# Four-spindle CNC wood router

**Who it is for**
- Small furniture and sign workshops that sell carved panels in matching sets. One cutter at a time is too slow for them.
- They have no service contract. They repair with hand tools and off-the-shelf spares.

**What it must do**
- Carve four equal reliefs at once, each up to 240 mm wide. For narrow work the cutters must close up to 150 mm apart.
- Let the user switch off any spindle alone.
- Travel 1200 x 1200 x 100 mm, at 100 mm/s level and 50 mm/s vertically.
- Drive 6 mm shank cutters at 24,000 rpm, with 100 N of cutting force on each.
- Keep each cutter within 0.2 mm of its place under that force.
- Carry 150 kg of stock, spread evenly.

**Where it works**
- Eight-hour shifts in fine wood and MDF dust.
- Floor space 2.6 m wide and 2.3 m deep, including all moving parts and anything standing beside the machine.
- No more than 650 kg.
- Supply: 220 V single phase, 50 A, about 5 kW at rated load.

**What it must fit**
- The workshops' own M8 T-bolts for holding work.
- Their control PC, through a 25-pin parallel port.

**Safety**
- The cutters must not sink when power fails.
- An emergency stop within reach at front and rear.
- Gaps that close between moving and fixed parts keep a hand safe to ISO 13854 (100 mm).

**Volume**
- 150 machines a year. Processes and suppliers are open.

# The design

## What four cutters ask for

Four cutters at 100 N push the machine with 400 N. On a 6 mm cutter, 100 N at 3 mm radius is 0.30 N m. A 0.8 kW spindle gives 0.32 N m at 24,000 rpm, so that size just suffices, if 0.8 kW is its shaft power. The hard case is an outer cutter, far from the middle and well below whatever carries it.

## The gantry moves, the table stands

A moving table needs its own length plus its travel: 1200 + 1200 = 2400 mm, which already exceeds the 2300 mm of floor. A moving gantry over a fixed table stays within about 2040 mm, from front apron to isolator handle. The price is a moving mass of about 223 kg by estimate.

## One slide for all four spindles

Four separate vertical slides would allow four depths. Each extra slide adds a braked motor (3.1 kg), two rails (1.5 kg) and four blocks (1.2 kg), so three more put 17 kg on the carriage. Equal copies need one depth, so one slide carries a crossbar with all four spindles. Tip height and spacing are set with a key.

The crossbar is 940 x 100 x 50 mm, extruded in 6063. Two T-slots let the clamps slide. Their flanges are 124 mm wide, so 150 mm spacing is possible; the widest even spacing is 272 mm. An outer cutter twists the bar with 100 N x 143 mm = 14.3 N m. Three closed cells behind the slots take this: the tip moves about 0.02 mm over the 248 mm from the last fixing to the spindle. Two struts tie the bar to the slide plate.

## A beam that holds two rails

The beam is a 200 x 100 x 5 mm steel tube on supports 1470 mm apart. Its height gives room for two 20 mm profile rails 130 mm apart. With I = 5.1 million mm⁴, 400 N at mid-span bends it 0.025 mm. It stands on welded columns, which are bolted and dowelled to 19 mm saddles.

The lengthwise rails hang under the bed's side tubes. Rails on top would lie where chips fall. Folded shields reach 8.5 mm below the hanging rails and clear the moving saddles by 4 mm.

## One screw under the middle

Two side screws with a motor each would have to stay in step; lost steps on one side would rack the gantry. A single central screw pushes a tie beam between the saddles. The worst cutting load is all four cutters, closed up to 150 mm spacing, at one side of the table, with their force 425 mm off centre: 400 N x 0.425 m = 170 N m. Blocks 200 mm apart on two rails take that with about 425 N each.

Level axes use 25 mm screws of 10 mm lead, so 100 mm/s is 600 rpm. The longest screw, 1552 mm between bearings, whirls only above about 1,100 rpm. The motor has 2 N m left at that speed: 2 x 2π x 0.9 / 0.010 = 1130 N. Lengthwise, cutting takes 400 N and accelerating 223 kg at 1 m/s² takes 223 N. Spinning up screw and rotor costs about 0.5 N m, or 270 N. Some 240 N is left for friction.

The slide weighs about 34.5 kg. A 16 mm screw of 5 mm lead turns 1.4 N m into 1580 N, against 338 N of weight and 400 N of cutting. A ball screw runs back under that weight, so the motor has a power-off brake of 2 N m.

An in-line cross-axis motor and coupling would stand out well past the beam's end. The tube is 90 mm wide inside and the motor 86 mm, so the motor lies in the tube and drives a 1:1 belt. Dust bellows can then run right up to the end caps.

## Steel tube, sheet and plate for 150 a year

A cast-iron bed is the alternative. With 10 mm walls, its 5.8 m of box section weighs about 185 kg against 64 kg for 160 x 80 x 3 mm tube. The extra 120 kg would take the machine past 650 kg.

So bed, stand, columns and beam are welded from S235. Welding distorts them; bed and beam are stress-relieved, and the seats of bed, columns and beam are milled afterwards. The bed has no legs while it is milled, so the cutter reaches both sides. It is then bolted to its stand.

Most covers are laser-cut, folded DC01. Bearing blocks, carriage and tower are milled from 6061. The table is fourteen extruded planks, each with a 9 mm slot for M8 T-bolts. They lie on four milled bars 410 mm apart; 1500 N spread evenly is 107 N a plank.

## Water, bought parts and dust

Spindles are bought, water-cooled, 65 mm in diameter, with ER11 collets. Air-cooled ones would depend on a stream of dusty air. Rails, ball screws, bearings, motors and belt are catalogue sizes that a workshop can reorder; the screws' ends are turned to a drawing. A pump feeds the spindles in two pairs from a 40-litre tank, and a flow switch stops the machine if the water does.

The electrics sit in a gasketed box between the rear legs, with a filtered fan that blows inward. The PC plugs into a sealed 25-pin socket.

## Lines to a moving head

Cables and tubes run through one drag chain beside the base, up the left column and through a second behind the beam. Over the head, each spindle's cable and hose are tied to a mast and arch down with slack for the Z travel. Bends aim at a radius of 3.5 diameters for cables and 5 for the thin-walled water tubes.

## Building and mending it

The bed gets its rails and screw, then its stand, shields and planks. Saddles, columns and tie beam follow, then the beam with its drive, carriage and slide. Spindles, control box, lines and covers come last. A spindle comes out after two clamp screws, its plug and its hoses. The cross motor draws out with its plate behind the right end cap.

## Check against the brief

The model that follows still lacks the cooler, suction hood and fence asked for below; its release waits for all three, and for the weight to be settled.

- **Four reliefs, 240 mm wide:** met, at 272 mm spacing. **150 mm spacing:** met.
- **Single spindles off:** met; each has its own switch.
- **Travel:** 1200 x 1200 x 100 mm, met. The buffers are 15 mm high and leave 1210 x 1210 x 110 mm between them, as the soft limits stay 5 mm short of each; 20 mm buffers would leave only 1190 x 1190 x 90 mm in use. The saddles are 250 mm long, as 260 mm would cut their hand gap to 95 mm. The nut housing sweeps 154 mm, so the tower's window is 164 mm high. The bellows close to 94 mm, and the carriage leaves them 97 mm. At 272 mm spacing, all four cutters are over the table together for only 484 mm of the cross travel. One cutter keeps its whole cross travel over the table only if its clamp is moved to the middle.
- **Speeds:** met by calculation. The motors run without encoders, so a lost step goes unnoticed.
- **24,000 rpm, 6 mm shanks, 100 N:** not yet shown. 0.32 N m against 0.30 leaves 6%, so the maker must confirm the shaft power, or a stronger spindle is needed.
- **0.2 mm under load:** to be tested; the estimate is 0.12 mm at an outer cutter near the table's edge.
- **150 kg of stock:** met. Planks included, each inner bar puts up to 200 N on a cross bearer, 345 mm from its end: 69 N m over 7,400 mm³ is 9 MPa, against 235 for S235.
- **Floor space:** met without the fence. The crossbar sweeps 2150 mm; with the tank the width is about 2280 mm, and the depth 2040 mm. That leaves the fence about 0.3 m of width and 0.25 m of depth.
- **650 kg:** missed once the fence is counted; the rest is to be weighed. The budget is 499 kg with the empty tank, but the pieces add up to about 573 kg, so the budget is overrun. Cooler and hood must share the 77 kg left, or 37 kg once 40 litres of water are in the tank. A mesh fence about 8.6 m round, at some 10 kg a metre, adds 86 kg. The machine must shed 49 kg plus the weight of cooler and hood, unless the buyer leaves a free-standing fence out of the limit.
- **Supply:** 36 A at rated load, met. The peak is 49 A, which leaves almost nothing, so the inverters' current limits must hold it there. Peak and 5 kW are to be measured.
- **Eight-hour shifts:** missed. If each spindle sheds 200 W, 40 litres warm by about 17 K an hour, and there is no cooler. The return line needs a radiator that sheds 800 W plus the pump's heat on a hot day, with a filtered fan run on the 1 A left at peak; a chiller would draw too much. The cross motor's heat in its closed tube also needs a test.
- **Dust:** missed. Bellows, shields and wipers protect the guides, which is to be tested, but there is no dust hood. MDF dust harms the lungs, so the cutters need a suction hood that still lets them close up to 150 mm. Its extractor needs a circuit and a place of its own, which the buyer must confirm.
- **T-bolts:** met for M8 heads up to 14 mm wide and 6 mm high. **PC port:** met.
- **Hand tools and off-the-shelf spares:** missed for the ball screws, with their turned ends, and for the breakout board and bellows, which are made for this machine. Finished ones of each must be kept in stock, if the buyer accepts that.
- **150 a year:** not shown until the welding and milling hours are worked out.
- **No sinking cutters:** holding is met by calculation. The slide pulls on the power-off brake with 338 N x 5 mm / 2π = 0.27 N m. Twice that is 0.54 N m, and the brake's 2 N m leaves the rest for the hood's share. The drop before the brake bites must still be worked out from its closing time.
- **Stops front and rear:** met at the rear as drawn, 715 mm above the floor. Missed at the front, where an outer cutter can pass about 70 mm above the button. The fence will put both buttons out of reach, so they must move outside it.
- **Hand gaps:** missed at the legs. The saddles keep 100 mm at both ends of travel, but the guide blocks on them reach further and leave 86 mm, or 78 mm at a grease nipple. A stalled drive squeezes a buffer by 3 mm, and takes as much off each of these gaps. Missed under the bed, where the nut housing closes onto its buffers and a hand can reach in above the side panels. Missed over the table too, where the spindle noses come down to 42 mm and nothing guards the cutters. All three places need guarding: the machine must come with a fence whose door stays locked until axes and cutters stand still. It has to fit the floor space, and stop buttons at front and rear, start buttons, spindle switches and isolator must all be worked from outside it.

design.py (build123d, millimetres) builds the pieces and their assembly, and ends with product, the parts list, where each made piece names the folder of its shop programs. Part 1 of 5:

FILE: design.py
"""Four-spindle moving-gantry CNC wood router, travel 1200 x 1200 x 100."""

import math
from collections import defaultdict
from typing import NamedTuple

from build123d import *


RIGHT, BACK, UP = Vector(1, 0, 0), Vector(0, 1, 0), Vector(0, 0, 1)
LEFT, FRONT, DOWN = -RIGHT, -BACK, -UP
SIDES = (-1, 1)
CUT = Mode.SUBTRACT

# Shop standards
SHEET, STOUT_SHEET, SKIN = 1.5, 2, 3
LEAD_IN, WELD_GAP, CORNER_GAP = 0.5, 0.4, 0.3
SKIM = 2  # milled off a seat after welding
PITCH = {3: 0.5, 4: 0.7, 5: 0.8, 6: 1, 8: 1.25, 10: 1.5, 12: 1.75, 16: 2}
TAP_DRILL = {3: 2.5, 4: 3.3, 5: 4.2, 6: 5, 8: 6.8, 10: 8.5, 12: 10.2, 16: 14}
CLEARANCE = {3: 3.4, 4: 4.5, 5: 5.5, 6: 6.6, 8: 9, 10: 11, 12: 13.5}
COUNTERBORE = {5: 9.5, 6: 11, 8: 14}
CAP_HEAD = {3: (5.5, 2.5), 4: (7, 3), 5: (8.5, 4), 6: (10, 5), 8: (13, 6), 10: (16, 8), 12: (18, 10)}  # ISO 4762: head, key
BUTTON_HEAD = {3: (5.7, 1.65, 2), 4: (7.6, 2.2, 2.5), 5: (9.5, 2.75, 3), 6: (10.5, 3.3, 4), 8: (14, 4.4, 5)}  # ISO 7380: head, height, key
HEX_NUT = {3: (5.5, 2.4), 4: (7, 3.2), 5: (8, 4.7), 6: (10, 5.2), 8: (13, 6.8), 16: (24, 14.8)}  # ISO 4032: flats, height
CLINCH_NUT = {4: (5.4, 7.9), 5: (6.4, 8.7)}  # hole, body
RIVET_NUT = {5: 7}  # hole
WASHER_T, SADDLE_WASHER_T, TOOTHED_T = 1.6, 1, 0.6
PIN_D, PIN_L, DOWEL_PLAY, DOWEL_PRESS = 6, 16, 0.02, 0.03  # ISO 2338

# Axes
HEAD_X, SPINDLE_Y, TIP_Z = -171, 665, 845
TRAVEL = 1210  # from buffer to buffer; the soft limits lie 5 short of each
Y_RANGE, X_RANGE, Z_RANGE = (-665, 545), (-TRAVEL / 2 - HEAD_X, TRAVEL / 2 - HEAD_X), (-45, 65)
SPINDLE_PITCH = 272
SPINDLE_US = [(k - 1.5) * SPINDLE_PITCH for k in range(4)]

# Frame
FRAME_W = 1260
FRAME_L = 1820
TUBE, TUBE_WALL, LIGHT_WALL = 80, 3, 2.5
LEG_X, LEG_YS = (FRAME_W - TUBE) / 2, (TUBE / 2, FRAME_L - TUBE / 2)
SPAN_X, SPAN_Y, MID_Y = FRAME_W - 2 * TUBE, FRAME_L - 2 * TUBE, FRAME_L / 2
LEG_Z, FOOT_PLATE_T, FOOT_PLATE_W = 60, 15, 90
SILL_Z, BED_Z, BED_H = 160, 600, 160
BED_TOP, LINTEL_Z = BED_Z + BED_H, BED_Z - TUBE
LEG_CAP_L, LEG_CAP_T, BED_BOLT_Y, BED_BOLT_PITCH, BED_INSERT = 132, 10, 110, 36, (60, 40, 15)  # the bed is milled alone, then bolted to its stand
BED_WIRE_X, BED_WIRE_Z = -500, 690
BEARER_W, BEARER_H, BEARER_YS = 40, 60, (380, 720, 1060, 1400)
TAB, TAB_T = 40, 6
PANEL_SET, PANEL_GAP = 8, 2
HAND_GAP = 100
SIDE_PANEL_TOP, PANEL_HEM, SIDE_TAB_Z, REAR_PANEL_Z = 360, 20, 325, 492
APRON_W, APRON_PROUD, APRON_CHAMFER, APRON_LAP = 1370, 50, 32, 20
APRON_TOP, APRON_LOW = 770, 625
APRON_FLANGE, APRON_SCREW_Z, APRON_SCREW_XS = 19, 613, (-560, -190, 190, 560)
SHIELD_W, SHIELD_TOP, SHIELD_LOW, SHIELD_R = 59, 715, 549, 4
SHIELD_L = FRAME_L - 2 * (APRON_LAP + 2)
SHIELD_SCREW_X, SHIELD_SCREW_PITCH = 43, 185
SHIELD_BAR_W, SHIELD_BAR_T = 50, 5

# Table
TABLE_W, TABLE_Z = 1300, 800
PLANKS, PLANK_W, PLANK_T = 14, 100, 25
TABLE_L = PLANKS * PLANK_W
SLOT_Y, SLOT_W = 90, 9  # for M8 T-bolts
SLOT_LIP, SLOT_ROOM_W, SLOT_ROOM_H, SLOT_FLOOR, PLANK_WALL = 5, 15, 7, 6, 2
TONGUE_Z, TONGUE_T, TONGUE_L, TONGUE_PLAY = 10, 2, 2, 0.2
BAR_W, BAR_T, BAR_SKIM, BAR_Y = 25, 15, 3, APRON_LAP + 2
BAR_XS = (-615, -205, 205, 615)
EDGE_SCREW_XS, EDGE_SCREW_Y = (-590, 0, 590), 11
DECK_W, DECK_Y, DECK_L = 1240, TABLE_L + 4, 394

# Sample board and its straps
BOARD_W, BOARD_L, BOARD_T, BOARD_Y = 1244, 1340, 15, 14
POCKET_DEPTH, PETAL_DEPTH, PETAL_W = 8, 3, 8
RELIEF_W, RELIEF_L, RELIEF_Y, RELIEF_SHIFT = 100, 246, 310, 129
SQUARE_W, SQUARE_Y, SQUARE_SHIFT = 160, 538, -72
GROOVE_W, GROOVE_Y, GROOVE_DEPTH = 16, 146, 12
FLOWERS, PETAL_FROM, PETAL_TO = ((2, -8), (0, -78)), 11, 23  # the carving
LEAVES = (((-8, 74), (4, 86)), ((20, 60), (34, 68)), ((-26, 56), (-12, 50)), ((4, 34), (12, 46)), ((26, 20), (38, 16)), ((-30, -42), (-18, -46)), ((22, -108), (34, -102)))
ROSETTE_FROM, ROSETTE_TO = 14, 45
STRAP_L, STRAP_W, STRAP_T, STRAP_HEEL, STRAP_TURN, STRAP_X = 80, 24, 10, 30, 15, 631
STRAP_SLOTS = {-1: (0, 4), 1: (0, 5, 8, 11)}

# Profile guides HGR20 with HGH20CA blocks
RAIL_W, RAIL_H, RAIL_SUNK, RAIL_PITCH, RAIL_L = 20, 17.5, 8.5, 60, 1540
GUIDE_H, BLOCK_W, BLOCK_L, BLOCK_GAP, BLOCK_PLAY = 30, 44, 77.5, 4.6, 0.04
BLOCK_HOLES_ALONG, BLOCK_HOLES_ACROSS = 36, 32
PAD_W, PAD_T, LEDGE_W, LEDGE_H = 25, 25, 4, 3  # each rail lies against a milled ledge


class Screw(NamedTuple):
    """A rolled ball screw with its DIN 69051 nut and its bearings."""
    d: float
    lead: float
    journal: float
    seat: float
    bearing_w: float
    thread_l: float
    stub: float
    nut_d: float
    nut_l: float
    flange_d: float
    flange_t: float
    flats: float
    circle: float
    m: int
    retainer: float
    retainer_holes: float
    groove: float
    clip_t: float


# Drives
BIG = Screw(25, 10, 20, 42, 12, 12, 14, 40, 73, 62, 12, 48, 51, 6, 54, 41, 19, 1.2)  # SFU2510, 7004 and 6004
SMALL = Screw(16, 5, 12, 28, 8, 10, 10, 28, 40, 48, 10, 40, 38, 5, 44, 31, 11.5, 1)  # SFU1605, 7001 and 6001
NIP = 0.3  # the outer rings stand so far out of their seat, and the retainer bears on them alone
SHOULDER, STUB_L, FLAT, RETAINER_T, JOURNAL_FIT = 6 + NIP, 22, 1, 4, 0.01  # journals k6
MOTOR_W, MOTOR_PILOT, MOTOR_SQUARE, MOTOR_SHAFT, MOTOR_SHAFT_L, MOTOR_FLANGE = 86, 73, 69.6, 14, 38, 8  # NEMA 34
MOTOR_L, Z_MOTOR_L, BRAKE_L = 118, 80, 44
COUPLING_D, COUPLING_L, COUPLING_SET, COUPLING_GAP = 40, 50, 10, 2
PULLEY_TEETH, PULLEY_D, PULLEY_W, PULLEY_FLANGE, BELT_W, BELT_T = 24, 37.06, 19, 1.5, 15, 1.7  # HTD 5M
NUT_H, HOUSING_W, HOUSING_H, HOUSING_L, HOUSING_HOLES = 25, 100, 48, 50, (76, 30)
BUFFER_D, BUFFER_H, STOP_OFFSET = 20, 15, 41  # a stalled drive squeezes one by 3, and the pairs of the Z axis by 2
SENSOR_W, SENSOR_TAIL, SENSOR_FOOT, SENSOR_POINTS = 18, 27, 10, ((-19, -5.25), (-19, 5.25))  # from the eye, which sees steel at 5 and is passed at 2
FLAG_W, FLAG_REACH, FLAG_HOLES, OVERRUN = 24, 21, 12, 10  # the Y and Z switches trip OVERRUN ahead of the buffer, the X switch about 7; all serve for homing only

# Y axis
GUIDE_Y, Y_BLOCK_PITCH = MID_Y - sum(Y_RANGE) / 2, 200
SEAT_Z, SADDLE_T = BED_Z - PAD_T - GUIDE_H, 19
SADDLE_IN, SADDLE_FOOT, SADDLE_FRONT = 555, 640, 890
SADDLE_ENDS = (TUBE + HAND_GAP - Y_RANGE[0], FRAME_L - TUBE - HAND_GAP - Y_RANGE[1])
TIE_W, TIE_H, TIE_WALL, TIE_X = 100, 50, 5, 600
TIE_FLANGE_W, TIE_FLANGE_L, TIE_FLANGE_T, TIE_BOLTS = 80, 150, 14, (50, 124)
TIE_TOP, NUT_PAD_T, Y_NUT_Y = SEAT_Z - SADDLE_T - TIE_FLANGE_T, 8, 890
Y_SCREW_Z = TIE_TOP + NUT_PAD_T + NUT_H
Y_FIXED, Y_TAIL, Y_MOTOR = 1570 + SHOULDER, 142, 1680
Y_FLAG = Vector(36, HOUSING_H - NUT_H, HOUSING_L / 2)  # it stands out beside the nut housing, so that the eye sees no other steel
Y_EYE = Vector(-Y_FLAG.X - FLAG_REACH, Y_NUT_Y + Y_RANGE[0] - FLAG_W / 2 + OVERRUN)
SCREW_PAD_W, SCREW_PAD_T, DRIVE_PAD_YS, TAIL_PAD_YS = 150, 10, (1468, 1760), (110, 235)
STOP_BLOCK_XS, STOP_BLOCK_T, STOP_BLOCK_H, STOP_BOLT_X, STOP_BOLT_PITCH, STOP_DROP = (32, 72), 30, 47, 60, 15, 37
Y_STOPS = [Y_NUT_Y + end + s * (HOUSING_L / 2 + BUFFER_H + STOP_BLOCK_T / 2) for s, end in zip(SIDES, Y_RANGE)]
HANG = BED_Z - SCREW_PAD_T - Y_SCREW_Z
PILLOW_W, PILLOW_T, EAR_W, EAR_T, EAR_HOLE, EAR_R = 60, SHOULDER + 2 * BIG.bearing_w - NIP, 25, 22, 15, 7
MOUNT_W, MOUNT_T, SUPPORT_PIN_PITCH = 90, 20, 44
DRIVE_BLOCK_Y, TAIL_BLOCK_Y = Y_FIXED - SHOULDER + PILLOW_T / 2, 135
HANGER_YS = (TAIL_BLOCK_Y + 20, DRIVE_BLOCK_Y)
GUARD_Y, GUARD_W, GUARD_L, GUARD_H, GUARD_EAR, GUARD_SCREWS = 1630, 104, 58, 76, 22, 130

# Columns, from their inner rear bottom corner
COLUMN_X, COLUMN_Y, COLUMN_Z, COLUMN_TOP = 695, 1080, 552, 950
COLUMN_W, COLUMN_D, COLUMN_H, NECK_D = 165, 290, COLUMN_TOP - COLUMN_Z, 175
OVERHANG, NOTCH_Z = 33, 200
CHIN, CHIN_Z, BROW_Z = 62, 110, 230
NECK_Z = BROW_Z + COLUMN_D - NECK_D
SHOULDER_IN, SHOULDER_ZS = 24, (270, 300)
COLUMN_WALL, COLUMN_TOP_T, SKIN_LAP = 10, 10, 180
SOLE_T, SOLE_AT, SOLE_BOLTS = COLUMN_Z + SKIN - SEAT_Z, (84, -105), (112, 110)  # the column is milled alone, then bolted and dowelled to its saddle
SKIN_W, NECK_W = COLUMN_W - STOUT_SHEET, COLUMN_W - STOUT_SHEET - SHOULDER_IN
COLUMN_TABS = [(SKIN - COLUMN_D + TAB / 2, 170), (-SKIN - TAB / 2, 50), (-SKIN - TAB / 2, 230), (-135, SKIN + TAB / 2)]

# Beam
BEAM_L, BEAM_FRONT, LIP, CAP_RIM = 1684, COLUMN_Y - NECK_D, 9, 14
CORE_L, CORE_D, CORE_H, CORE_WALL = 1544, 100, 200, 5  # the length is that over the milled end seats
END_PROUD, END_SEAT_W, END_PIN_Y, BEAM_FOOT_W, BEAM_FOOT_T = 2, 60, -22, 106, 8
CORE_Y, BEAM_Z = COLUMN_Y - CORE_D / 2, COLUMN_TOP + CORE_H / 2
CORE_FACE = CORE_Y - CORE_D / 2
BEAM_BOLT_X, BEAM_BOLTS, DOWEL_D, DOWEL_L = 735, (30, 50), 8, 20
INSERT_L, INSERT_W, INSERT_T, CLEAT_L, END_BOLT_PITCH = 75, 80, 20, 30, 20
INSERT_Z = CORE_H / 2 - CORE_WALL - INSERT_T / 2
X_RAIL_PITCH, X_BLOCK_PITCH, X_SCREW_Y = 130, 220, CORE_FACE - PAD_T - GUIDE_H + NUT_H
BELT_SPAN = CORE_Y - X_SCREW_Y
X_FIXED, X_TAIL, TAIL_PLATE_T = CORE_L / 2 + SHOULDER, -CORE_L / 2 - 2, 20
MOTOR_PLATE_W, MOTOR_PLATE_T, MOTOR_PLATE_BOLTS, BELT_PLAY = 150, 8, (132, 50), 2  # the motor shifts BELT_PLAY each way to tighten the belt
MOTOR_WAY_W, MOTOR_WAY_R = 114, 7
LUG_W, LUG_H, LUG_T, LUG_HOLE = 20, 25, 25, 15
X_STOP = TRAVEL / 2 + HOUSING_L / 2
TRIP_U, TRIP_GAP, SENSOR_HOLE_X, CORE_HOLE_X = -58, 2, -740, -460
X_EYE, X_EYE_RISE = TRIP_U - TRAVEL / 2, 33  # the eye lies midway between ball screw and rail pad, so that it sees neither them nor the guide blocks
CAP_BACK, CAP_SCREW_X, CAP_SCREW_ZS = 70, 10, (-70, 70)
COVER_L, LOWER_COVER_L, LOWER_SCREW_XS = BEAM_L - 8, 2 * (COLUMN_X - OVERHANG) - 4, (-600, -200, 200, 600)
TOP_TRAY_XS, TOP_TRAY_W, TOP_TRAY_H, TOP_SCREW_XS = (-738, 652), 50, 15, (-620, -310, 0, 310, 620)
BELLOWS_H, BELLOWS_D, BELLOWS_SET, PLEATS = 199, 14, 3.5, 60
CLOTH, STIFFENER, FOLD_SHUT, BELLOWS_FRAME, BELLOWS_LAP = 0.3, 0.5, 1.5, 2, 14  # a closed fold takes FOLD_SHUT
BELLOWS_CAP_Y, BELLOWS_CAP_ZS, BELLOWS_LAP_ZS = 9.5, (-70, 70), (-30, 30)

# Carriage and Z tower
CARRIAGE_W, CARRIAGE_H, CARRIAGE_T = 276, 180, 25
CARRIAGE_BACK = CORE_FACE - PAD_T - GUIDE_H
CARRIAGE_FACE = CARRIAGE_BACK - CARRIAGE_T
TOWER_W, TOWER_Z, TOWER_H, TOWER_D, CHEEK_T, TOWER_T = 170, 976, 269, 85, 20, 15
TOWER_Y, TOWER_TOP, CHEEK_U = CARRIAGE_FACE - TOWER_D, TOWER_Z + TOWER_H, (TOWER_W - CHEEK_T) / 2
CHEEK_BACK_ZS, CHEEK_FRONT_ZS, CHEEK_END_PITCH = (1010, 1065, 1120), (990, 1095, 1135), 28
Z_SCREW_Y, BRIDGE_Z, Z_TAIL = 858, 1160, 973
BRIDGE_T, BRIDGE_BACK, BRIDGE_SCREW_YS, BRIDGE_PIN_YS = SHOULDER + 2 * SMALL.bearing_w - NIP, 30, (-28, 18), (-14, 4)
Z_BUFFERS, FACE_PIN_Z = ((-17, -30), (17, -30)), 1115
Z_RAIL_U, Z_RAIL_L, Z_RAIL_SPARE, Z_BLOCK_ZS = 60, 330, 10, (1045, 1188)
Z_NUT_Z, Z_NUT_HOLES = 1058, (40, 28)
Z_HOUSING_W, Z_HOUSING_H, Z_HOUSING_BACK = 56, 44, 20
Z_FLAG = Vector(22, Z_HOUSING_BACK, 32)  # it stands out beside the nut housing
Z_EYE_U = -Z_FLAG.X - FLAG_REACH
Z_EYE = Z_NUT_Z + Z_HOUSING_H / 2 - Z_FLAG.Z + Z_RANGE[1] + FLAG_W / 2 - OVERRUN
WINDOW_W, WINDOW_H, WINDOW_R = 64, 164, 7
WINDOW_Z = Z_NUT_Z + sum(Z_RANGE) / 2
Z_WIRE_U, Z_WIRE_Y, Z_WIRE_SLOT, DECK_BACK = -54, 893, 10, 47
Z_COVER_Y, Z_COVER_D, Z_COVER_TOP, Z_COVER_FACE, Z_COVER_SIDE = 748, 212, 1405, 137, 245
Z_COVER_NOTCH = (34, 120)
Z_COVER_REAR, Z_COVER_SCREW_ZS, Z_COVER_HOLE_Z = 222, (1186, 1210), 1305
ARM_Z, ARM_T, ARM_RISE, ARM_SCREW_ZS, ARM_TAIL, ARM_STEP_Y, ARM_END_Y = 1175, 5, 58, (1200, 1222), (-45, 25), 1086, 1167
MAST_D, MAST_L, MAST_AT, MANIFOLD_U, MANIFOLD_YS = 20, 240, (43, 1022), -14, (976, 1050)
MANIFOLD_L, MANIFOLD_W, BARB_PITCH, BARB_L, MANIFOLD_HOLES = 84, 20, 21, 14, 74

# Z slide
Z_PLATE_Y, Z_PLATE_T, Z_PLATE_Z = 752, 20, 938
Z_GROOVE_W, Z_GROOVE_D = 24, 2  # each rail lies against its groove's inner flank
Z_GROOVE_U, Z_SEAT_Y = Z_RAIL_U + (Z_GROOVE_W - RAIL_W) / 2, Z_PLATE_Y + Z_PLATE_T - Z_GROOVE_D
WING_W, WING_H, TONGUE_W, Z_PLATE_H, WING_R = 356, 276, 160, 372, 7
MARK_U, MARK_Z, MARK_L, MARK_W, MARK_DEPTH = 102, 1202, 18, 6, 4
HOOD_IN, HOOD_D, HOOD_SCREW_ZS = 90, 88, (30, 138, 210)
CROSSBAR_L, CROSSBAR_H, CROSSBAR_D, CROSSBAR_SLOTS = 940, 100, 50, 55
CROSSBAR_Y, CROSSBAR_Z = Z_PLATE_Y - CROSSBAR_D, Z_PLATE_Z + CROSSBAR_H / 2
CROSSBAR_LIP, CROSSBAR_FLOOR, CROSSBAR_SCREW_US = 4, 13, (-160, -30, 30, 160)
CROSSBAR_WEB, CELL_H, MID_CELL_H, CELL_R = 8, 23, 18, 3  # three closed cells take the twist from the outer spindles
STRUT_U, STRUT_RISE, STRUT_ANGLE, STRUT_W, STRUT_T, STRUT_EYE = 158, 140, 46, 16, 15, 24
STRUT_FOOT, STRUT_FOOT_T, STRUT_STUD = 168, 8, 155
CLAMP_W, CLAMP_H, CLAMP_NOSE, CLAMP_CHAMFER = 94, 64, 44, 24
CLAMP_FLANGE_W, CLAMP_FLANGE_H, CLAMP_FLANGE_T, CLAMP_BOLTS = 124, 76, 12, 108
CLAMP_BACK, SLIT, PINCH_X, PINCH_PITCH, PINCH_SEAT = CROSSBAR_Y - SPINDLE_Y, 2, 39, 44, 14
SPINDLE_D, SPINDLE_L, NOSE_Z = 65, 198, 42  # heights above the tool tip
COLLET_Z, COLLET_L, COLLET_D, COLLET_TAIL, SHANK = 16, 18, 11.5, 7.6, 6  # ER11
NIPPLE_X, NIPPLE_Y, NIPPLE_L, PLUG_Y, PLUG_L, TOP_CAP = 10, -17, 10, 1, 12, 12
POWER_D, HOSE_D, LANE, BAND_W, BAND_T, BITE = 10, 14, 6, 4.8, 1.3, 1.5
WATER_D, WATER_BORE = 10, 8  # tubes and hoses have the same bore
CABLE_BEND, WATER_BEND = 3.5, 5  # radii in diameters; the thin-walled tubes need the wider one

# Drag chains 25 x 57 and the loom's way
CHAIN_W, CHAIN_H, CHAIN_WALL, CHAIN_BAR, CHAIN_PITCH, CHAIN_TONGUE, CHAIN_HOLES = 73, 36, 8, 5, 46, 30, 30
Y_CHAIN_X, Y_CHAIN_R, Y_CHAIN_LOOP, Y_CHAIN_ENDS = -780, 150, 1360, (980, 1040)
LOOM_Z = SEAT_Z - SADDLE_T - CHAIN_H / 2 - 2 * Y_CHAIN_R
X_CHAIN_Y, X_CHAIN_Z, X_CHAIN_R, X_CHAIN_LOOP, X_CHAIN_U = 1127, 975, 75, 285, 20
Y_TRAY_YS, Y_TRAY_W, Y_TRAY_SCREW_YS, TRAY_WALL = (870, 1730), 195, (900, 1165, 1435, 1700), 30
X_TRAY_XS, X_TRAY_W, X_TRAY_SCREW_XS, X_TRAY_SCREW_Z = (-620, 720), 92, (-590, -180, 230, 640), 1010
LOOM_X, LOOM_Y, RISER_Y, RISER_Z, LOOM_HOLE, WIRE_HOLE, LEAD_HOLE = -400, 790, 950, 850, 64, 25, 12
RISER_AHEAD = 10  # the loom rises so far ahead of the middle of the saddle's hole, to leave room for its bend
RAMP_XS = (-700, -660)  # the loom rises to the beam's height behind the left column, clear of the table
CLIP_W, CLIP_Z, HOSE_X, HOSE_Y, LOOM_REST_Y = 28, 13, 570, LOOM_Y - 20, 1230  # clips on the frame, the lanes of the hoses, and the bearer under the loom
CLIMB_XS = (-220, -BED_WIRE_X)  # lines go up the control box's back here

# Control box. It stands upright between the rear legs; its own x runs to the machine's left, y up, and z from its back wall to its lid.
BOX_Y, BOX_W, BOX_H, BOX_D, BOX_RIM = 1665, 1090, 330, 215, 22
BOX_BOLT_X, BOX_BOLT_YS = 220, (BOX_Y + BEARER_W / 2, LEG_YS[1])
GASKET_T, GASKET_GAP, LID_RIM, LID_SCREW_XS, LID_SCREW_IN = 3, 2, 15, (-500, 0, 500), 12
LID_Z = BOX_D + GASKET_GAP
FOOT_T, FOOT_L, STRIP_H, STRIP_IN = 3, 12, 10, 10
INVERTER, DRIVER, POWER_SUPPLY, LOGIC_SUPPLY, FILTER = (85, 170, 130), (52, 127, 97), (50, 215, 115), (97, 99, 30), (70, 95, 55)
UNITS = {  # size, turn, and places on the back wall
    "Inverter": (INVERTER, 0, [(-165 + 110 * k, 25) for k in range(4)]),
    "Stepper driver": (DRIVER, 0, [(270 + 70 * k, 65) for k in range(3)]),
    "Drive supply": (POWER_SUPPLY, 0, [(490, 10)]),
    "Logic supply": (LOGIC_SUPPLY, 90, [(-305, -92)]),
    "Mains filter": (FILTER, 90, [(-450, -105)]),
}
DIN_L, DIN_W, DIN_H = 220, 35, 7.5  # top-hat rail EN 60715
BREAKER_AT, RELAY_AT, BREAKER_H, POLE_Z = (-370, 90), (-370, 5), 68, 35
STAND_W, STAND_B, STAND_EAR, STAND_H = 230, 40, 24, LID_Z - 1 - BREAKER_H - STOUT_SHEET  # it brings the breakers' levers out through the lid
MODULES = {  # size, rail, and places along it
    "Breaker": ((80, 36, BREAKER_H), 0, [-66]),
    "Control breaker": ((80, 36, BREAKER_H), 0, [-29]),
    "Branch breaker": ((80, 18, BREAKER_H), 0, [19 * k - 1 for k in range(5)]),
    "Contactor": ((80, 54, 86), 1, [-60]),
    "Terminal row": ((56, 66, 40), 1, [10]),
    "Run relay": ((76, 28, 62), 1, [70]),
}
SLOT_FOR_BREAKERS, FLAP_W, FLAP_H, FLAP_HOLES = (172, 46), 220, 76, (204, 56)
PCB_AT, PCB_W, PCB_D, PCB_T, PCB_INSET, STANDOFF_L = (340, -80), 210, 120, 1.6, 5, 10
PCB_PLUGS = {"supply": (-82, -52), "brake": (-58, -52), "run": (-42, -52), "X home": (14, -52), "Y home": (28, -52), "Z home": (42, -52), "stop": (56, -52), "drives": (70, -52),
             "X step": (18, 52), "Y step": (36, 52), "Z step": (54, 52), "speed": (84, 52), "PC": (-55, 51)}
FAN_W, FAN_T, FAN_FLANGE, FAN_HOLES, VENT_D, VENTS = 180, 60, 6, 153, 170, ((360, -20), (-130, 30))  # the fan blows in at the first, and keeps the box above room pressure
GRILLE_W, GRILLE_T, MAT_D, MAT_T = 204, 16, 184, 8
ENTRY_AT, ENTRY_CUT, ENTRY_HOLES, ENTRY_T, ENTRY_PITCH = (0, -116), (156, 36), (176, 40), 17, 17
MOTOR_D, SIGNAL_D, MAINS_D, CORD_D, PUMP_LEAD_D, EARTH_D = 8, 5, 11, 17, 7, 4
ENTRIES = {"selectors": SIGNAL_D, "rear buttons": SIGNAL_D, "flow": SIGNAL_D, **{f"spindle {k}": POWER_D for k in range(1, 5)}, "X home": SIGNAL_D, "Z home": SIGNAL_D, "to_beam": EARTH_D,
           "Z motor": MOTOR_D, "X motor": MOTOR_D, "Y home": SIGNAL_D, "Y motor": MOTOR_D, "front buttons": SIGNAL_D, "to_frame": EARTH_D, "to_panel": EARTH_D}
GLANDS, GLAND_THREAD_L, GLAND_NUT_T = {16: (19, 25, PUMP_LEAD_D), 25: (30, 30, CORD_D)}, 8, 5  # EN 62444: flats, height, cable
FEED_X, FEED_Z = BREAKER_AT[0] + MODULES["Breaker"][2][0], STOUT_SHEET + STAND_H + POLE_Z
SOCKET_Y, PUMP_GLAND_Y = -115, -135  # in the box's ends
SOCKET_SHELL, SOCKET_CUT, SOCKET_HOLES, SOCKET_BACK = (41.3, 10.7), (43, 12), 47, 5  # DB25, IEC 60807-3
SOCKET_FACE, SOCKET_FLANGE, SOCKET_SEAL, SOCKET_GASKET = (56, 18), 1, 0.8, 1

# Switches
SWITCH_HOLE, CONTACT_W, CONTACT_L = 22.5, 32, 40  # IEC 60947-5
BUTTONS = {"Stop button": (1, 715), "Start button": (1, 660)}  # y and z in the left end of the front apron; the right end of the rear apron has the same
SWITCH_Z, SELECTOR_XS, INLET_X = 682, (300, 360, 420, 480), -240  # along the rear apron, to the machine's left
CASE_W, CASE_H, CASE_D, CASE_HOLES, CASE_GLAND_X, CASE_GLAND_Z, CASE_GLAND_L = 120, 108, 85, (136, 88), 30, 20, 22
ISOLATOR_X = FEED_X + CASE_GLAND_X
HOSE_AT, FLOW_AT = (1620, 305), (1400, 305)  # y and z on the right panel

# Earth points
BOX_EARTHS, LID_EARTH, PANEL_EARTH, FRAME_EARTH = ((-505, -30), (-160, -120)), (120, -110), (1450, 240), (-55, 1535)
BEAM_EARTH, ARM_EARTH, SLIDE_EARTH = (-550, 1035), (-32, 1013), (-Z_GROOVE_U, 1292)
EARTH_LUG_T, EARTH_LUG_L, BARREL_D = 0.8, 18, 5

# Coolant tank
TANK_AT, TANK_W, TANK_L, TANK_H, TANK_TAPER, TANK_R, TANK_WALL = (1005, 1455), 380, 500, 255, 18, 45, 3
BAIL_W, BAIL_ZS, BAIL_T = 220, (145, 205), 8
PUMP_AT, PUMP_H = (-115, 165), 110


# ---------------------------------------------------------------- holes

class Holes(NamedTuple):
    """Like holes: mouths, drilling direction, drill, depth of the full diameter, thread and counterbore."""
    at: list
    way: Vector
    d: float
    depth: float
    blind: bool = False
    tap: int = 0
    tap_depth: float = 0
    head: float = 0
    sunk: float = 0
    reamed: bool = False

    def mirrored(self, plane):
        flip = lambda v: Vector(v) - plane.z_dir * 2 * Vector(v).dot(plane.z_dir)
        return self._replace(at=[flip(p) for p in self.at], way=flip(self.way))


def clear(m, at, way, through, sunk=0):
    return Holes(at, way, CLEARANCE[m], through, head=COUNTERBORE[m] if sunk else 0, sunk=sunk)


def tapped(m, at, way, through):
    return Holes(at, way, TAP_DRILL[m], through, tap=m, tap_depth=through)


def blind(m, at, way, deep):
    return Holes(at, way, TAP_DRILL[m], deep + math.ceil(3 * PITCH[m]), True, m, deep)


def riveted(m, at, way, through):
    return Holes(at, way, RIVET_NUT[m], through)


def clinched(m, at, way, through):
    return Holes(at, way, CLINCH_NUT[m][0], through)


def pinned(at, way, through=0, tight=False):
    """Reamed for a small dowel, which stands half in each piece."""
    return Holes(at, way, PIN_D - DOWEL_PRESS if tight else PIN_D + DOWEL_PLAY, through or PIN_L / 2 + 2, not through, reamed=True)


def row(count, pitch):
    return [(k - (count - 1) / 2) * pitch for k in range(count)]


def four(dx, dy, z, x=0, y=0):
    return [(x + i * dx / 2, y + j * dy / 2, z) for i in SIDES for j in SIDES]


def polar(r, angle):
    return Vector(r * math.cos(math.radians(angle)), r * math.sin(math.radians(angle)))


def flange_points(s, z):
    return [polar(s.circle / 2, a) + UP * z for a in (-45, 0, 45, 135, 180, 225)]


def rail_row(length):
    return row(math.ceil(length / RAIL_PITCH), RAIL_PITCH)


def rail_holes(length):
    return clear(5, [(x, 0, RAIL_H) for x in rail_row(length)], DOWN, RAIL_H, RAIL_SUNK)


def retainer_holes(s):
    return clear(4, four(s.retainer_holes, s.retainer_holes, RETAINER_T), DOWN, RETAINER_T)


def retainer_taps(s):
    return blind(4, four(s.retainer_holes, s.retainer_holes, SHOULDER + 2 * s.bearing_w - NIP), DOWN, 10)


def flag_taps(at):
    return blind(4, [at + UP * z for z in row(2, FLAG_HOLES)], FRONT, 10)


def flange_holes(s):
    return clear(s.m, flange_points(s, -s.flange_t), UP, s.flange_t)


def panel_holes(span, top, low=SILL_Z):
    return clear(6, [(s * (span - TAB) / 2, z - SILL_Z, SHEET) for s in SIDES for z in (low + TAB / 2, top)], DOWN, SHEET)


def on_panel(side, at):
    """A place (y, z) of the frame, on the side panel's own face."""
    return Vector(side * (at[0] - MID_Y), at[1] - SILL_Z)


# Frame and table
DECK_POINTS = [(s * LEG_X, y) for s in SIDES for y in (30, DECK_L - 70)]
SLOT_YS = [SLOT_Y + k * PLANK_W for k in range(PLANKS)]
SHIELD_YS = row(10, SHIELD_SCREW_PITCH)
LEG_VENT = Holes([(0, TUBE / 2, SILL_Z)], FRONT, 5, TUBE_WALL)
LEG_CAP_HOLES = clear(12, [(x, BED_BOLT_Y - TUBE / 2, 0) for x in row(2, BED_BOLT_PITCH)], UP, LEG_CAP_T)
BED_INSERT_TAPS = tapped(12, [(x, 0, 0) for x in row(2, BED_BOLT_PITCH)], UP, BED_INSERT[2])
BED_BOLT_HOLES = clear(12, four(FRAME_L - 2 * BED_BOLT_Y, BED_BOLT_PITCH, -BED_H / 2), UP, TUBE_WALL)
BED_WIRE_HOLES = [Holes([(BED_WIRE_X, s * TUBE / 2, BED_WIRE_Z - BED_Z - BED_H / 2)], FRONT * s, WIRE_HOLE, TUBE_WALL) for s in SIDES]
FOOT_TAP = tapped(16, [(0, 0, FOOT_PLATE_T)], DOWN, FOOT_PLATE_T)
BED_SIDE_HOLES = riveted(5, [(s * (DECK_Y + y - MID_Y), 0, BED_H / 2) for s in SIDES for _, y in DECK_POINTS[:2]], DOWN, TUBE_WALL)
BED_END_HOLES = riveted(5, [(x, -TUBE / 2, APRON_SCREW_Z - BED_Z - BED_H / 2) for x in APRON_SCREW_XS], BACK, TUBE_WALL)
END_RAIL_HOLES = riveted(5, [(s * BOX_BOLT_X, 0, TUBE / 2) for s in SIDES], DOWN, LIGHT_WALL)  # they vent the front rails, and take the control box on the rear one
BEARER_VENT = Holes([(0, BEARER_W / 2, 0)], FRONT, 5, LIGHT_WALL)
BAR_TAPS = tapped(5, [(0, y - BAR_Y, BAR_T) for y in SLOT_YS], DOWN, BAR_T)
SHIELD_BAR_TAPS = tapped(5, [(SHIELD_SCREW_X, y, 0) for y in SHIELD_YS], DOWN, SHIELD_BAR_T)
PAD_TAPS = blind(5, [(x, 0, PAD_T) for x in rail_row(RAIL_L)], DOWN, 9)
TAB_TAP = tapped(6, [(0, 0, 0)], DOWN, TAB_T)
PILLOW_BOLT, MOUNT_BOLT = PILLOW_W / 2 + EAR_HOLE, MOUNT_W / 2 + EAR_HOLE
GUARD_HOLES = clear(4, [(x, 0, -SHEET) for x in row(2, GUARD_SCREWS)], UP, SHEET)
STOP_BLOCK_HOLES = clear(8, [(STOP_BOLT_X, y, -STOP_BLOCK_H) for y in row(2, STOP_BOLT_PITCH)], UP, STOP_BLOCK_H)
STOP_BLOCK_TAP = tapped(6, [(STOP_OFFSET, -STOP_BLOCK_T / 2, -STOP_DROP)], BACK, STOP_BLOCK_T)
DRIVE_PAD_PINS = pinned([(x, y - DRIVE_PAD_YS[0], 0) for x in row(2, SUPPORT_PIN_PITCH) for y in (DRIVE_BLOCK_Y, Y_MOTOR - MOUNT_T / 2)], UP, SCREW_PAD_T, tight=True)
TAIL_PAD_PINS = pinned([(x, TAIL_BLOCK_Y - TAIL_PAD_YS[0], 0) for x in row(2, SUPPORT_PIN_PITCH)], UP, SCREW_PAD_T, tight=True)
DRIVE_PAD_TAPS = [tapped(8, [(s * x, y - DRIVE_PAD_YS[0], 0) for s in SIDES for x, y in ((PILLOW_BOLT, DRIVE_BLOCK_Y), (MOUNT_BOLT, Y_MOTOR - MOUNT_T / 2))]
                         + [(x, y + Y_STOPS[1] - DRIVE_PAD_YS[0], 0) for x, y, _ in STOP_BLOCK_HOLES.at], UP, SCREW_PAD_T),
                  tapped(5, [Vector(FRAME_EARTH) + FRONT * DRIVE_PAD_YS[0]], UP, SCREW_PAD_T),
                  tapped(4, [(x, GUARD_Y - DRIVE_PAD_YS[0], 0) for x, _, _ in GUARD_HOLES.at], UP, SCREW_PAD_T), DRIVE_PAD_PINS]
TAIL_PAD_TAPS = [tapped(8, [(s * PILLOW_BOLT, TAIL_BLOCK_Y - TAIL_PAD_YS[0], 0) for s in SIDES] + [(x, y + Y_STOPS[0] - TAIL_PAD_YS[0], 0) for x, y, _ in STOP_BLOCK_HOLES.at], UP, SCREW_PAD_T),
                 tapped(3, [Y_EYE + (x, y - TAIL_PAD_YS[0]) for y, x in SENSOR_POINTS], UP, SCREW_PAD_T), TAIL_PAD_PINS]
PLANK_HOLES = clear(5, [(x, SLOT_Y, SLOT_FLOOR) for x in BAR_XS], DOWN, SLOT_FLOOR)
EDGE_HOLES = clear(5, [(x, EDGE_SCREW_Y, PLANK_WALL) for x in EDGE_SCREW_XS], DOWN, PLANK_WALL)
EDGE_MOUTHS = Holes([(x, EDGE_SCREW_Y, PLANK_T) for x in EDGE_SCREW_XS], DOWN, COUNTERBORE[5], PLANK_WALL)
APRON_NUTS = clinched(5, [(x, EDGE_SCREW_Y, -STOUT_SHEET) for x in EDGE_SCREW_XS], UP, STOUT_SHEET)
DECK_HOLES = clear(5, [(x, y, STOUT_SHEET) for x, y in DECK_POINTS], DOWN, STOUT_SHEET)
APRON_HOLES = clear(5, [(x, -STOUT_SHEET, APRON_SCREW_Z - APRON_TOP) for x in APRON_SCREW_XS], BACK, STOUT_SHEET)
SHIELD_HOLES = clear(5, [(SHIELD_SCREW_X, y, 0) for y in SHIELD_YS], DOWN, SHEET)
FRONT_PANEL_HOLES, REAR_PANEL_HOLES = panel_holes(SPAN_X, LINTEL_Z - TAB / 2), panel_holes(SPAN_X, BED_Z - LEG_CAP_T - TAB / 2 - 5, REAR_PANEL_Z)
SIDE_PANEL_HOLES = panel_holes(SPAN_Y, SIDE_TAB_Z)
CASE_SCREWS = clear(4, four(*CASE_HOLES, FOOT_T), DOWN, FOOT_T)
SOCKET_SCREWS = clear(3, [(x, 0, SOCKET_FLANGE) for x in row(2, SOCKET_HOLES)], DOWN, SOCKET_FLANGE)
FLOW_SCREWS = clear(3, [(0, y, FOOT_T) for y in row(2, 42)], DOWN, FOOT_T)
REAR_APRON_HOLES = [Holes([(x, -APRON_PROUD, SWITCH_Z - APRON_TOP) for x in SELECTOR_XS], BACK, SWITCH_HOLE, STOUT_SHEET),
                    clear(4, [(at + x, -APRON_PROUD, SWITCH_Z - APRON_TOP + z) for at in (ISOLATOR_X, INLET_X) for x, z, _ in CASE_SCREWS.at], BACK, STOUT_SHEET)]
RIGHT_PANEL_HOLES = clear(3, [on_panel(1, FLOW_AT) + (x, y, SHEET) for x, y, _ in FLOW_SCREWS.at], DOWN, SHEET)
STRAP_TAP = tapped(8, [(0, -STRAP_HEEL, STRAP_T)], DOWN, STRAP_T)

# Y drive and columns
MOTOR_HOLES = Holes(four(MOTOR_SQUARE, MOTOR_SQUARE, -MOTOR_FLANGE), UP, 6.5, MOTOR_FLANGE)
SENSOR_SCREWS = clear(3, [(x, y, SENSOR_FOOT) for x, y in SENSOR_POINTS], DOWN, SENSOR_FOOT)
FLAG_SCREWS = clear(4, [(0, y, STOUT_SHEET) for y in row(2, FLAG_HOLES)], DOWN, STOUT_SHEET)
BLOCK_TAPS = tapped(5, four(BLOCK_HOLES_ALONG, BLOCK_HOLES_ACROSS, GUIDE_H), DOWN, 6)
PILLOW_HOLES = clear(8, [(s * PILLOW_BOLT, HANG - EAR_T, PILLOW_T / 2) for s in SIDES], BACK, EAR_T)
MOUNT_HOLES = clear(8, [(s * MOUNT_BOLT, HANG - EAR_T, MOUNT_T / 2) for s in SIDES], BACK, EAR_T)
MOUNT_TAPS = blind(5, four(MOTOR_SQUARE, MOTOR_SQUARE, MOUNT_T), DOWN, 10)
PILLOW_PINS, MOUNT_PINS = (pinned([(x, HANG, t / 2) for x in row(2, SUPPORT_PIN_PITCH)], FRONT) for t in (PILLOW_T, MOUNT_T))
HOUSING_TAPS = [blind(BIG.m, flange_points(BIG, 0), UP, 15), blind(8, [(x, -NUT_H, HOUSING_L / 2 + z) for x, z, _ in four(*HOUSING_HOLES, 0)], BACK, 20), flag_taps(Y_FLAG)]
TIE_FLANGE_HOLES = clear(10, four(*TIE_BOLTS, 0), UP, TIE_FLANGE_T)
NUT_PAD_HOLES = clear(8, four(*HOUSING_HOLES, 0), UP, NUT_PAD_T)
BEAM_BOLT_POINTS = [p[:2] for p in four(*BEAM_BOLTS, 0, BEAM_BOLT_X - COLUMN_X, CORE_Y - COLUMN_Y)]
RISER_AT = (-Y_CHAIN_X - COLUMN_X, RISER_Y - COLUMN_Y)
SADDLE_SCREWS = clear(5, [p for y in row(2, Y_BLOCK_PITCH) for p in four(BLOCK_HOLES_ACROSS, BLOCK_HOLES_ALONG, -SADDLE_T / 2, LEG_X - COLUMN_X, GUIDE_Y + y - COLUMN_Y)], UP, SADDLE_T)
SADDLE_BOLTS = clear(10, four(*SOLE_BOLTS, -SADDLE_T / 2, *SOLE_AT), UP, SADDLE_T)
SOLE_PIN_POINTS = [(SOLE_AT[0] + x, SOLE_AT[1]) for x in row(2, SOLE_BOLTS[0])]
SADDLE_PINS = pinned([(x, y, SADDLE_T / 2) for x, y in SOLE_PIN_POINTS], DOWN, SADDLE_T, tight=True)
SADDLE_TIE_TAPS = tapped(10, four(*TIE_BOLTS, -SADDLE_T / 2, TIE_X - COLUMN_X, GUIDE_Y - COLUMN_Y), UP, SADDLE_T)
SADDLE_CHAIN_TAPS = tapped(5, [(RISER_AT[0] + x, Y_CHAIN_ENDS[1] - CHAIN_TONGUE / 2 - COLUMN_Y, -SADDLE_T / 2) for x in row(2, CHAIN_HOLES)], UP, SADDLE_T)
SOLE_HOLES = [tapped(10, four(*SOLE_BOLTS, -SOLE_T / 2, *SOLE_AT), UP, SOLE_T), pinned([(x, y, -SOLE_T / 2) for x, y in SOLE_PIN_POINTS], UP, SOLE_T)]
COLUMN_TOP_HOLES, BEAM_FOOT_HOLES = ([clear(12, [(x, y, 0) for x, y in BEAM_BOLT_POINTS], UP, t), Holes([(BEAM_BOLT_X - COLUMN_X, CORE_Y - COLUMN_Y, 0)], UP, DOWEL_D + play, t, reamed=True)]
                                     for t, play in ((COLUMN_TOP_T, DOWEL_PLAY), (BEAM_FOOT_T, -DOWEL_PRESS)))
COLUMN_COVER_HOLES = clear(6, [(COLUMN_W, y, z) for y, z in COLUMN_TABS], LEFT, STOUT_SHEET)

# Beam
CORE_HOLES = [clear(12, [p for s in SIDES for p in four(*BEAM_BOLTS, -CORE_H / 2, s * BEAM_BOLT_X)], UP, CORE_WALL),
              clear(DOWEL_D, [(s * BEAM_BOLT_X, 0, -CORE_H / 2) for s in SIDES], UP, CORE_WALL),
              tapped(4, [(x, 0, -CORE_H / 2) for x in LOWER_SCREW_XS], UP, CORE_WALL),
              tapped(4, [(x, 0, CORE_H / 2) for x in TOP_SCREW_XS], DOWN, CORE_WALL),
              tapped(5, [(x, CORE_D / 2, X_TRAY_SCREW_Z - BEAM_Z) for x in X_TRAY_SCREW_XS] + [(BEAM_EARTH[0], CORE_D / 2, BEAM_EARTH[1] - BEAM_Z)], FRONT, CORE_WALL),
              Holes([(CORE_HOLE_X, CORE_D / 2, 0)], FRONT, WIRE_HOLE, CORE_WALL),
              tapped(3, [(X_EYE + x, -CORE_D / 2, X_EYE_RISE + z) for x, z in SENSOR_POINTS], BACK, CORE_WALL),
              Holes([(SENSOR_HOLE_X, -CORE_D / 2, STOP_OFFSET)], BACK, LEAD_HOLE, CORE_WALL)]
PLUG_TAPS = blind(8, [(0, y, 0) for y in row(2, END_BOLT_PITCH)], LEFT, 16)
INSERT_TAPS = tapped(12, four(*BEAM_BOLTS, -INSERT_T / 2, BEAM_BOLT_X - CORE_L / 2), UP, INSERT_T)
PLUG_PIN = pinned([(0, END_PIN_Y, 0)], LEFT, tight=True)
LUG_TAP = tapped(6, [(0, LUG_HOLE, 0)], DOWN, LUG_T)
END_PLATE_HOLES = {t: clear(8, four(2 * INSERT_Z, END_BOLT_PITCH, t, 0, BELT_SPAN), DOWN, t, 9) for t in (PILLOW_T, TAIL_PLATE_T)}
END_PLATE_PINS = pinned([(x, BELT_SPAN + END_PIN_Y, 0) for x in row(2, 2 * INSERT_Z)], UP)
CAP_TAPS = blind(4, [(x, COLUMN_Y - X_SCREW_Y, CAP_SCREW_X) for x in CAP_SCREW_ZS], FRONT, 10)
X_MOTOR_TAPS = tapped(5, four(MOTOR_SQUARE, MOTOR_SQUARE, MOTOR_PLATE_T), DOWN, MOTOR_PLATE_T)
MOTOR_PLATE_TAPS = blind(6, four(*MOTOR_PLATE_BOLTS, PILLOW_T - MOTOR_PLATE_T, 0, BELT_SPAN), DOWN, 14)
CAP_HOLES = clear(4, [((CORE_L - BEAM_L) / 2 + CAP_SCREW_X, SHEET, z) for z in CAP_SCREW_ZS], FRONT, SHEET)
CAP_BELLOWS_HOLES = clear(3, [(0, BELLOWS_SET + BELLOWS_CAP_Y - NECK_D, z) for z in BELLOWS_CAP_ZS], LEFT, SHEET)
BELLOWS_TAPS = tapped(3, [(0, BELLOWS_CAP_Y, z) for z in BELLOWS_CAP_ZS], RIGHT, BELLOWS_FRAME)
TOP_COVER_HOLES = clear(4, [(x, CORE_Y - BEAM_FRONT, SHEET) for x in TOP_SCREW_XS], DOWN, SHEET)
LOWER_COVER_HOLES = clear(4, [(x, CORE_Y - BEAM_FRONT, SHEET) for x in LOWER_SCREW_XS], DOWN, SHEET)
TOP_TRAY_HOLES = clear(4, [(x, 0, SHEET) for x in TOP_SCREW_XS], DOWN, SHEET)
Y_TRAY_Z, X_TRAY_Z = LOOM_Z - CHAIN_H / 2, X_CHAIN_Z - CHAIN_H / 2
Y_TRAY_HOLES = clear(5, [(-SKIN, y - Y_CHAIN_ENDS[0], SILL_Z - TUBE / 2 - Y_TRAY_Z) for y in Y_TRAY_SCREW_YS], RIGHT, SKIN)
Y_TRAY_NUTS = clinched(5, [(Y_CHAIN_X + FRAME_W / 2 + x, -CHAIN_TONGUE / 2, -SKIN) for x in row(2, CHAIN_HOLES)], UP, SKIN)
SIDE_RAIL_HOLES = riveted(5, [(y - MID_Y, TUBE / 2, 0) for y in Y_TRAY_SCREW_YS], FRONT, LIGHT_WALL)
X_TRAY_HOLES = clear(5, [(x, SKIN, X_TRAY_SCREW_Z - X_TRAY_Z) for x in X_TRAY_SCREW_XS], FRONT, SKIN)
X_TRAY_NUTS = clinched(5, [(X_CHAIN_U - CHAIN_TONGUE / 2, X_CHAIN_Y - COLUMN_Y + y, -SKIN) for y in row(2, CHAIN_HOLES)], UP, SKIN)

# Carriage
CARRIAGE_BLOCK_HOLES = clear(5, [p for x, y, _ in four(X_BLOCK_PITCH, X_RAIL_PITCH, 0) for p in four(BLOCK_HOLES_ALONG, BLOCK_HOLES_ACROSS, CARRIAGE_T, x, y)], DOWN, CARRIAGE_T, 10)
CARRIAGE_NUT_HOLES = clear(8, four(*HOUSING_HOLES[::-1], CARRIAGE_T), DOWN, CARRIAGE_T, 9)
CARRIAGE_CHEEK_HOLES = clear(8, [(s * CHEEK_U, z - BEAM_Z, 0) for s in SIDES for z in CHEEK_BACK_ZS], UP, CARRIAGE_T, 9)
CARRIAGE_HOLES = [CARRIAGE_BLOCK_HOLES, CARRIAGE_NUT_HOLES, CARRIAGE_CHEEK_HOLES, tapped(8, [(TRIP_U, X_EYE_RISE, CARRIAGE_T)], DOWN, CARRIAGE_T),
                  blind(3, [(Z_EYE_U + x, Z_EYE - BEAM_Z - z, CARRIAGE_T) for z, x in SENSOR_POINTS]
                        + [(s * (CARRIAGE_W - BELLOWS_LAP) / 2, z, CARRIAGE_T) for s in SIDES for z in BELLOWS_LAP_ZS], DOWN, 8)]
CHEEK_MID, Z_FIXED = Z_SCREW_Y - TOWER_Y, BRIDGE_Z + SHOULDER
CHEEK_BRIDGE_HOLES = clear(6, [(CHEEK_MID + y, BRIDGE_Z + BRIDGE_T / 2 - TOWER_Z, CHEEK_T) for y in BRIDGE_SCREW_YS], DOWN, CHEEK_T, 7)
CHEEK_END_PINS = [pinned([(CHEEK_MID, end, CHEEK_T / 2)], way, tight=True) for end, way in ((0, BACK), (TOWER_H, FRONT))]
CHEEK_EDGE_PINS = [*CHEEK_END_PINS, pinned([(0, FACE_PIN_Z - TOWER_Z, CHEEK_T / 2)], RIGHT, tight=True)]
CHEEK_BRIDGE_PINS = pinned([(CHEEK_MID + y, BRIDGE_Z + BRIDGE_T / 2 - TOWER_Z, CHEEK_T) for y in BRIDGE_PIN_YS], DOWN, CHEEK_T)

CHEEK_HOLES = [CHEEK_BRIDGE_HOLES, blind(4, [(CHEEK_MID, z - TOWER_Z, CHEEK_T) for z in Z_COVER_SCREW_ZS], DOWN, 10),
               blind(8, [(TOWER_D, z - TOWER_Z, CHEEK_T / 2) for z in CHEEK_BACK_ZS], LEFT, 16),
               blind(6, [(TOWER_D, z - TOWER_Z, CHEEK_T / 2) for z in ARM_SCREW_ZS], LEFT, 15),
               blind(6, [(0, z - TOWER_Z, CHEEK_T / 2) for z in CHEEK_FRONT_ZS], RIGHT, 14),
               *[blind(6, [(CHEEK_MID + y, end, CHEEK_T / 2) for y in row(2, CHEEK_END_PITCH)], way, 14) for end, way in ((0, BACK), (TOWER_H, FRONT))]]
TOWER_END_HOLES = clear(6, four(2 * CHEEK_U, CHEEK_END_PITCH, TOWER_T), DOWN, TOWER_T, 7)
TOWER_END_PINS = pinned([(s * CHEEK_U, 0, TOWER_T) for s in SIDES], DOWN, TOWER_T)
TOWER_FOOT_TAPS = tapped(6, [(x, y, TOWER_T) for x, y in Z_BUFFERS], DOWN, TOWER_T)
TOWER_DECK_HOLES = [TOWER_END_HOLES, tapped(5, four(MOTOR_SQUARE, MOTOR_SQUARE, TOWER_T), DOWN, TOWER_T), Holes([(Z_WIRE_U, Z_WIRE_Y - Z_SCREW_Y, TOWER_T)], DOWN, 9, TOWER_T)]
BRIDGE_W = TOWER_W - 2 * CHEEK_T
BRIDGE_HOLES = [retainer_taps(SMALL), tapped(6, [(x, y, BRIDGE_T) for x, y in Z_BUFFERS], DOWN, BRIDGE_T),
                *[blind(6, [(s * BRIDGE_W / 2, y, BRIDGE_T / 2) for y in BRIDGE_SCREW_YS], LEFT * s, 14) for s in SIDES]]
FACE_BLOCK_HOLES = clear(5, [p for s in SIDES for z in Z_BLOCK_ZS for p in four(BLOCK_HOLES_ACROSS, BLOCK_HOLES_ALONG, 0, s * Z_RAIL_U, z - TOWER_Z)], UP, TOWER_T, 8)
FACE_CHEEK_HOLES = clear(6, [(s * CHEEK_U, z - TOWER_Z, TOWER_T) for s in SIDES for z in CHEEK_FRONT_ZS], DOWN, TOWER_T, 7)
FACE_PINS = pinned([(s * CHEEK_U, FACE_PIN_Z - TOWER_Z, TOWER_T) for s in SIDES], DOWN, TOWER_T)
BRIDGE_PINS = [pinned([(s * BRIDGE_W / 2, y, BRIDGE_T / 2) for y in BRIDGE_PIN_YS], LEFT * s, tight=True) for s in SIDES]
Z_COVER_HOLES = clear(4, [(Z_SCREW_Y - Z_COVER_Y, z - Z_COVER_TOP, SHEET / 2) for z in Z_COVER_SCREW_ZS], DOWN, SHEET)
ARM_HOLES = clear(6, [(s * CHEEK_U, ARM_T, z - ARM_Z) for s in SIDES for z in ARM_SCREW_ZS], FRONT, ARM_T)
ARM_MAST_HOLE = clear(8, [(MAST_AT[0], MAST_AT[1] - CARRIAGE_FACE, 0)], UP, ARM_T)
ARM_DROP = X_CHAIN_Z + 2 * X_CHAIN_R + CHAIN_H / 2 - ARM_Z
ARM_TAPS = [tapped(5, [(X_CHAIN_U - CHAIN_TONGUE / 2, X_CHAIN_Y - CARRIAGE_FACE + y, ARM_DROP + ARM_T) for y in row(2, CHAIN_HOLES)], DOWN, ARM_T),
            tapped(5, [(ARM_EARTH[0], ARM_EARTH[1] - CARRIAGE_FACE, ARM_T)], DOWN, ARM_T),
            tapped(3, [(MANIFOLD_U + x, y - CARRIAGE_FACE, ARM_T) for y in MANIFOLD_YS for x in row(2, MANIFOLD_HOLES)], DOWN, ARM_T)]
MANIFOLD_SCREWS = clear(3, [(x, 0, MANIFOLD_W) for x in row(2, MANIFOLD_HOLES)], DOWN, MANIFOLD_W)
MAST_TAP = blind(8, [(0, 0, 0)], UP, 18)

# Z slide
Z_PLATE_NUT_HOLES = clear(6, four(*Z_NUT_HOLES, Z_PLATE_T, 0, Z_NUT_Z - Z_PLATE_Z), DOWN, Z_PLATE_T, 7)
Z_RAIL_POINTS = [[(s * Z_RAIL_U, Z_RAIL_L / 2 + y, Z_GROOVE_D) for s in SIDES] for y in rail_row(Z_RAIL_L)]
Z_PLATE_HOLES = [Z_PLATE_NUT_HOLES, tapped(5, Z_RAIL_POINTS[2], UP, Z_PLATE_T - Z_GROOVE_D), blind(5, sum(Z_RAIL_POINTS[:2] + Z_RAIL_POINTS[3:], []), UP, 12.5),
                 blind(5, [(SLIDE_EARTH[0], SLIDE_EARTH[1] - Z_PLATE_Z, Z_GROOVE_D)], UP, 12.5),
                 tapped(5, [(u, CROSSBAR_H / 2 + z, Z_PLATE_T) for u in CROSSBAR_SCREW_US for z in row(2, CROSSBAR_SLOTS)], DOWN, Z_PLATE_T),
                 tapped(8, [(s * STRUT_U, CROSSBAR_H + STRUT_RISE, Z_PLATE_T) for s in SIDES], DOWN, Z_PLATE_T),
                 *[blind(4, [(s * WING_W / 2, z, Z_PLATE_T / 2) for z in HOOD_SCREW_ZS], LEFT * s, 10) for s in SIDES]]
HOOD_HOLES = clear(4, [(WING_W / 2 + SHEET, Z_PLATE_T / 2, z) for z in HOOD_SCREW_ZS], LEFT, SHEET)
Z_HOUSING_REACH = Z_SCREW_Y - Z_PLATE_Y - Z_PLATE_T
Z_HOUSING_TAPS = [blind(SMALL.m, flange_points(SMALL, 0), UP, 12), blind(6, [(x, -Z_HOUSING_REACH, Z_HOUSING_H / 2 + z) for x, z, _ in four(*Z_NUT_HOLES, 0)], BACK, 14), flag_taps(Z_FLAG)]
CROSSBAR_HOLES = clear(5, [(u, CROSSBAR_D - CROSSBAR_FLOOR, z) for u in CROSSBAR_SCREW_US for z in row(2, CROSSBAR_SLOTS)], BACK, CROSSBAR_FLOOR)
CROSSBAR_WAYS = Holes([(u, CROSSBAR_LIP + SLOT_ROOM_H, z) for u, _, z in CROSSBAR_HOLES.at], BACK, SLOT_W, CROSSBAR_WEB)  # the screws' heads pass through these
CROSSBAR_TAPS = blind(6, [(s * (STRUT_U + STRUT_STUD), CROSSBAR_D - STRUT_T / 2, CROSSBAR_H / 2) for s in SIDES], DOWN, 14)
STRUT_EYE_HOLE = clear(8, [(0, STRUT_RISE, STRUT_T / 2)], DOWN, STRUT_T)
STRUT_FOOT_HOLE = clear(6, [(STRUT_STUD, 0, 0)], BACK, STRUT_FOOT_T)
CLAMP_HOLES = clear(6, [(x, CLAMP_BACK - CLAMP_FLANGE_T, z) for x, z, _ in four(CLAMP_BOLTS, CROSSBAR_SLOTS, 0)], BACK, CLAMP_FLANGE_T)
PINCH_HOLES = clear(5, [(PINCH_X, -CLAMP_NOSE, z) for z in row(2, PINCH_PITCH)], BACK, CLAMP_NOSE, CLAMP_NOSE - PINCH_SEAT)
PINCH_TAPS = blind(5, [(PINCH_X, 0, z) for z in row(2, PINCH_PITCH)], BACK, 13)

# Control box
BOX_HOLES = clear(5, [(s * BOX_BOLT_X, STOUT_SHEET - BOX_H / 2, y - BOX_Y) for s in SIDES for y in BOX_BOLT_YS], FRONT, STOUT_SHEET)
BOX_BEARER_HOLES = riveted(5, [(s * BOX_BOLT_X, 0, BEARER_H / 2) for s in SIDES], DOWN, LIGHT_WALL)
DIN_SCREWS = clear(4, [(0, y, 1) for y in row(2, DIN_L - 20)], DOWN, 1)
STAND_SCREWS = clear(4, [(x, 0, STOUT_SHEET) for x in row(2, STAND_W + STAND_EAR + 4)], DOWN, STOUT_SHEET)
STAND_NUTS = clinched(4, [(y, 0, STAND_H - STOUT_SHEET) for _, y, _ in DIN_SCREWS.at], UP, STOUT_SHEET)
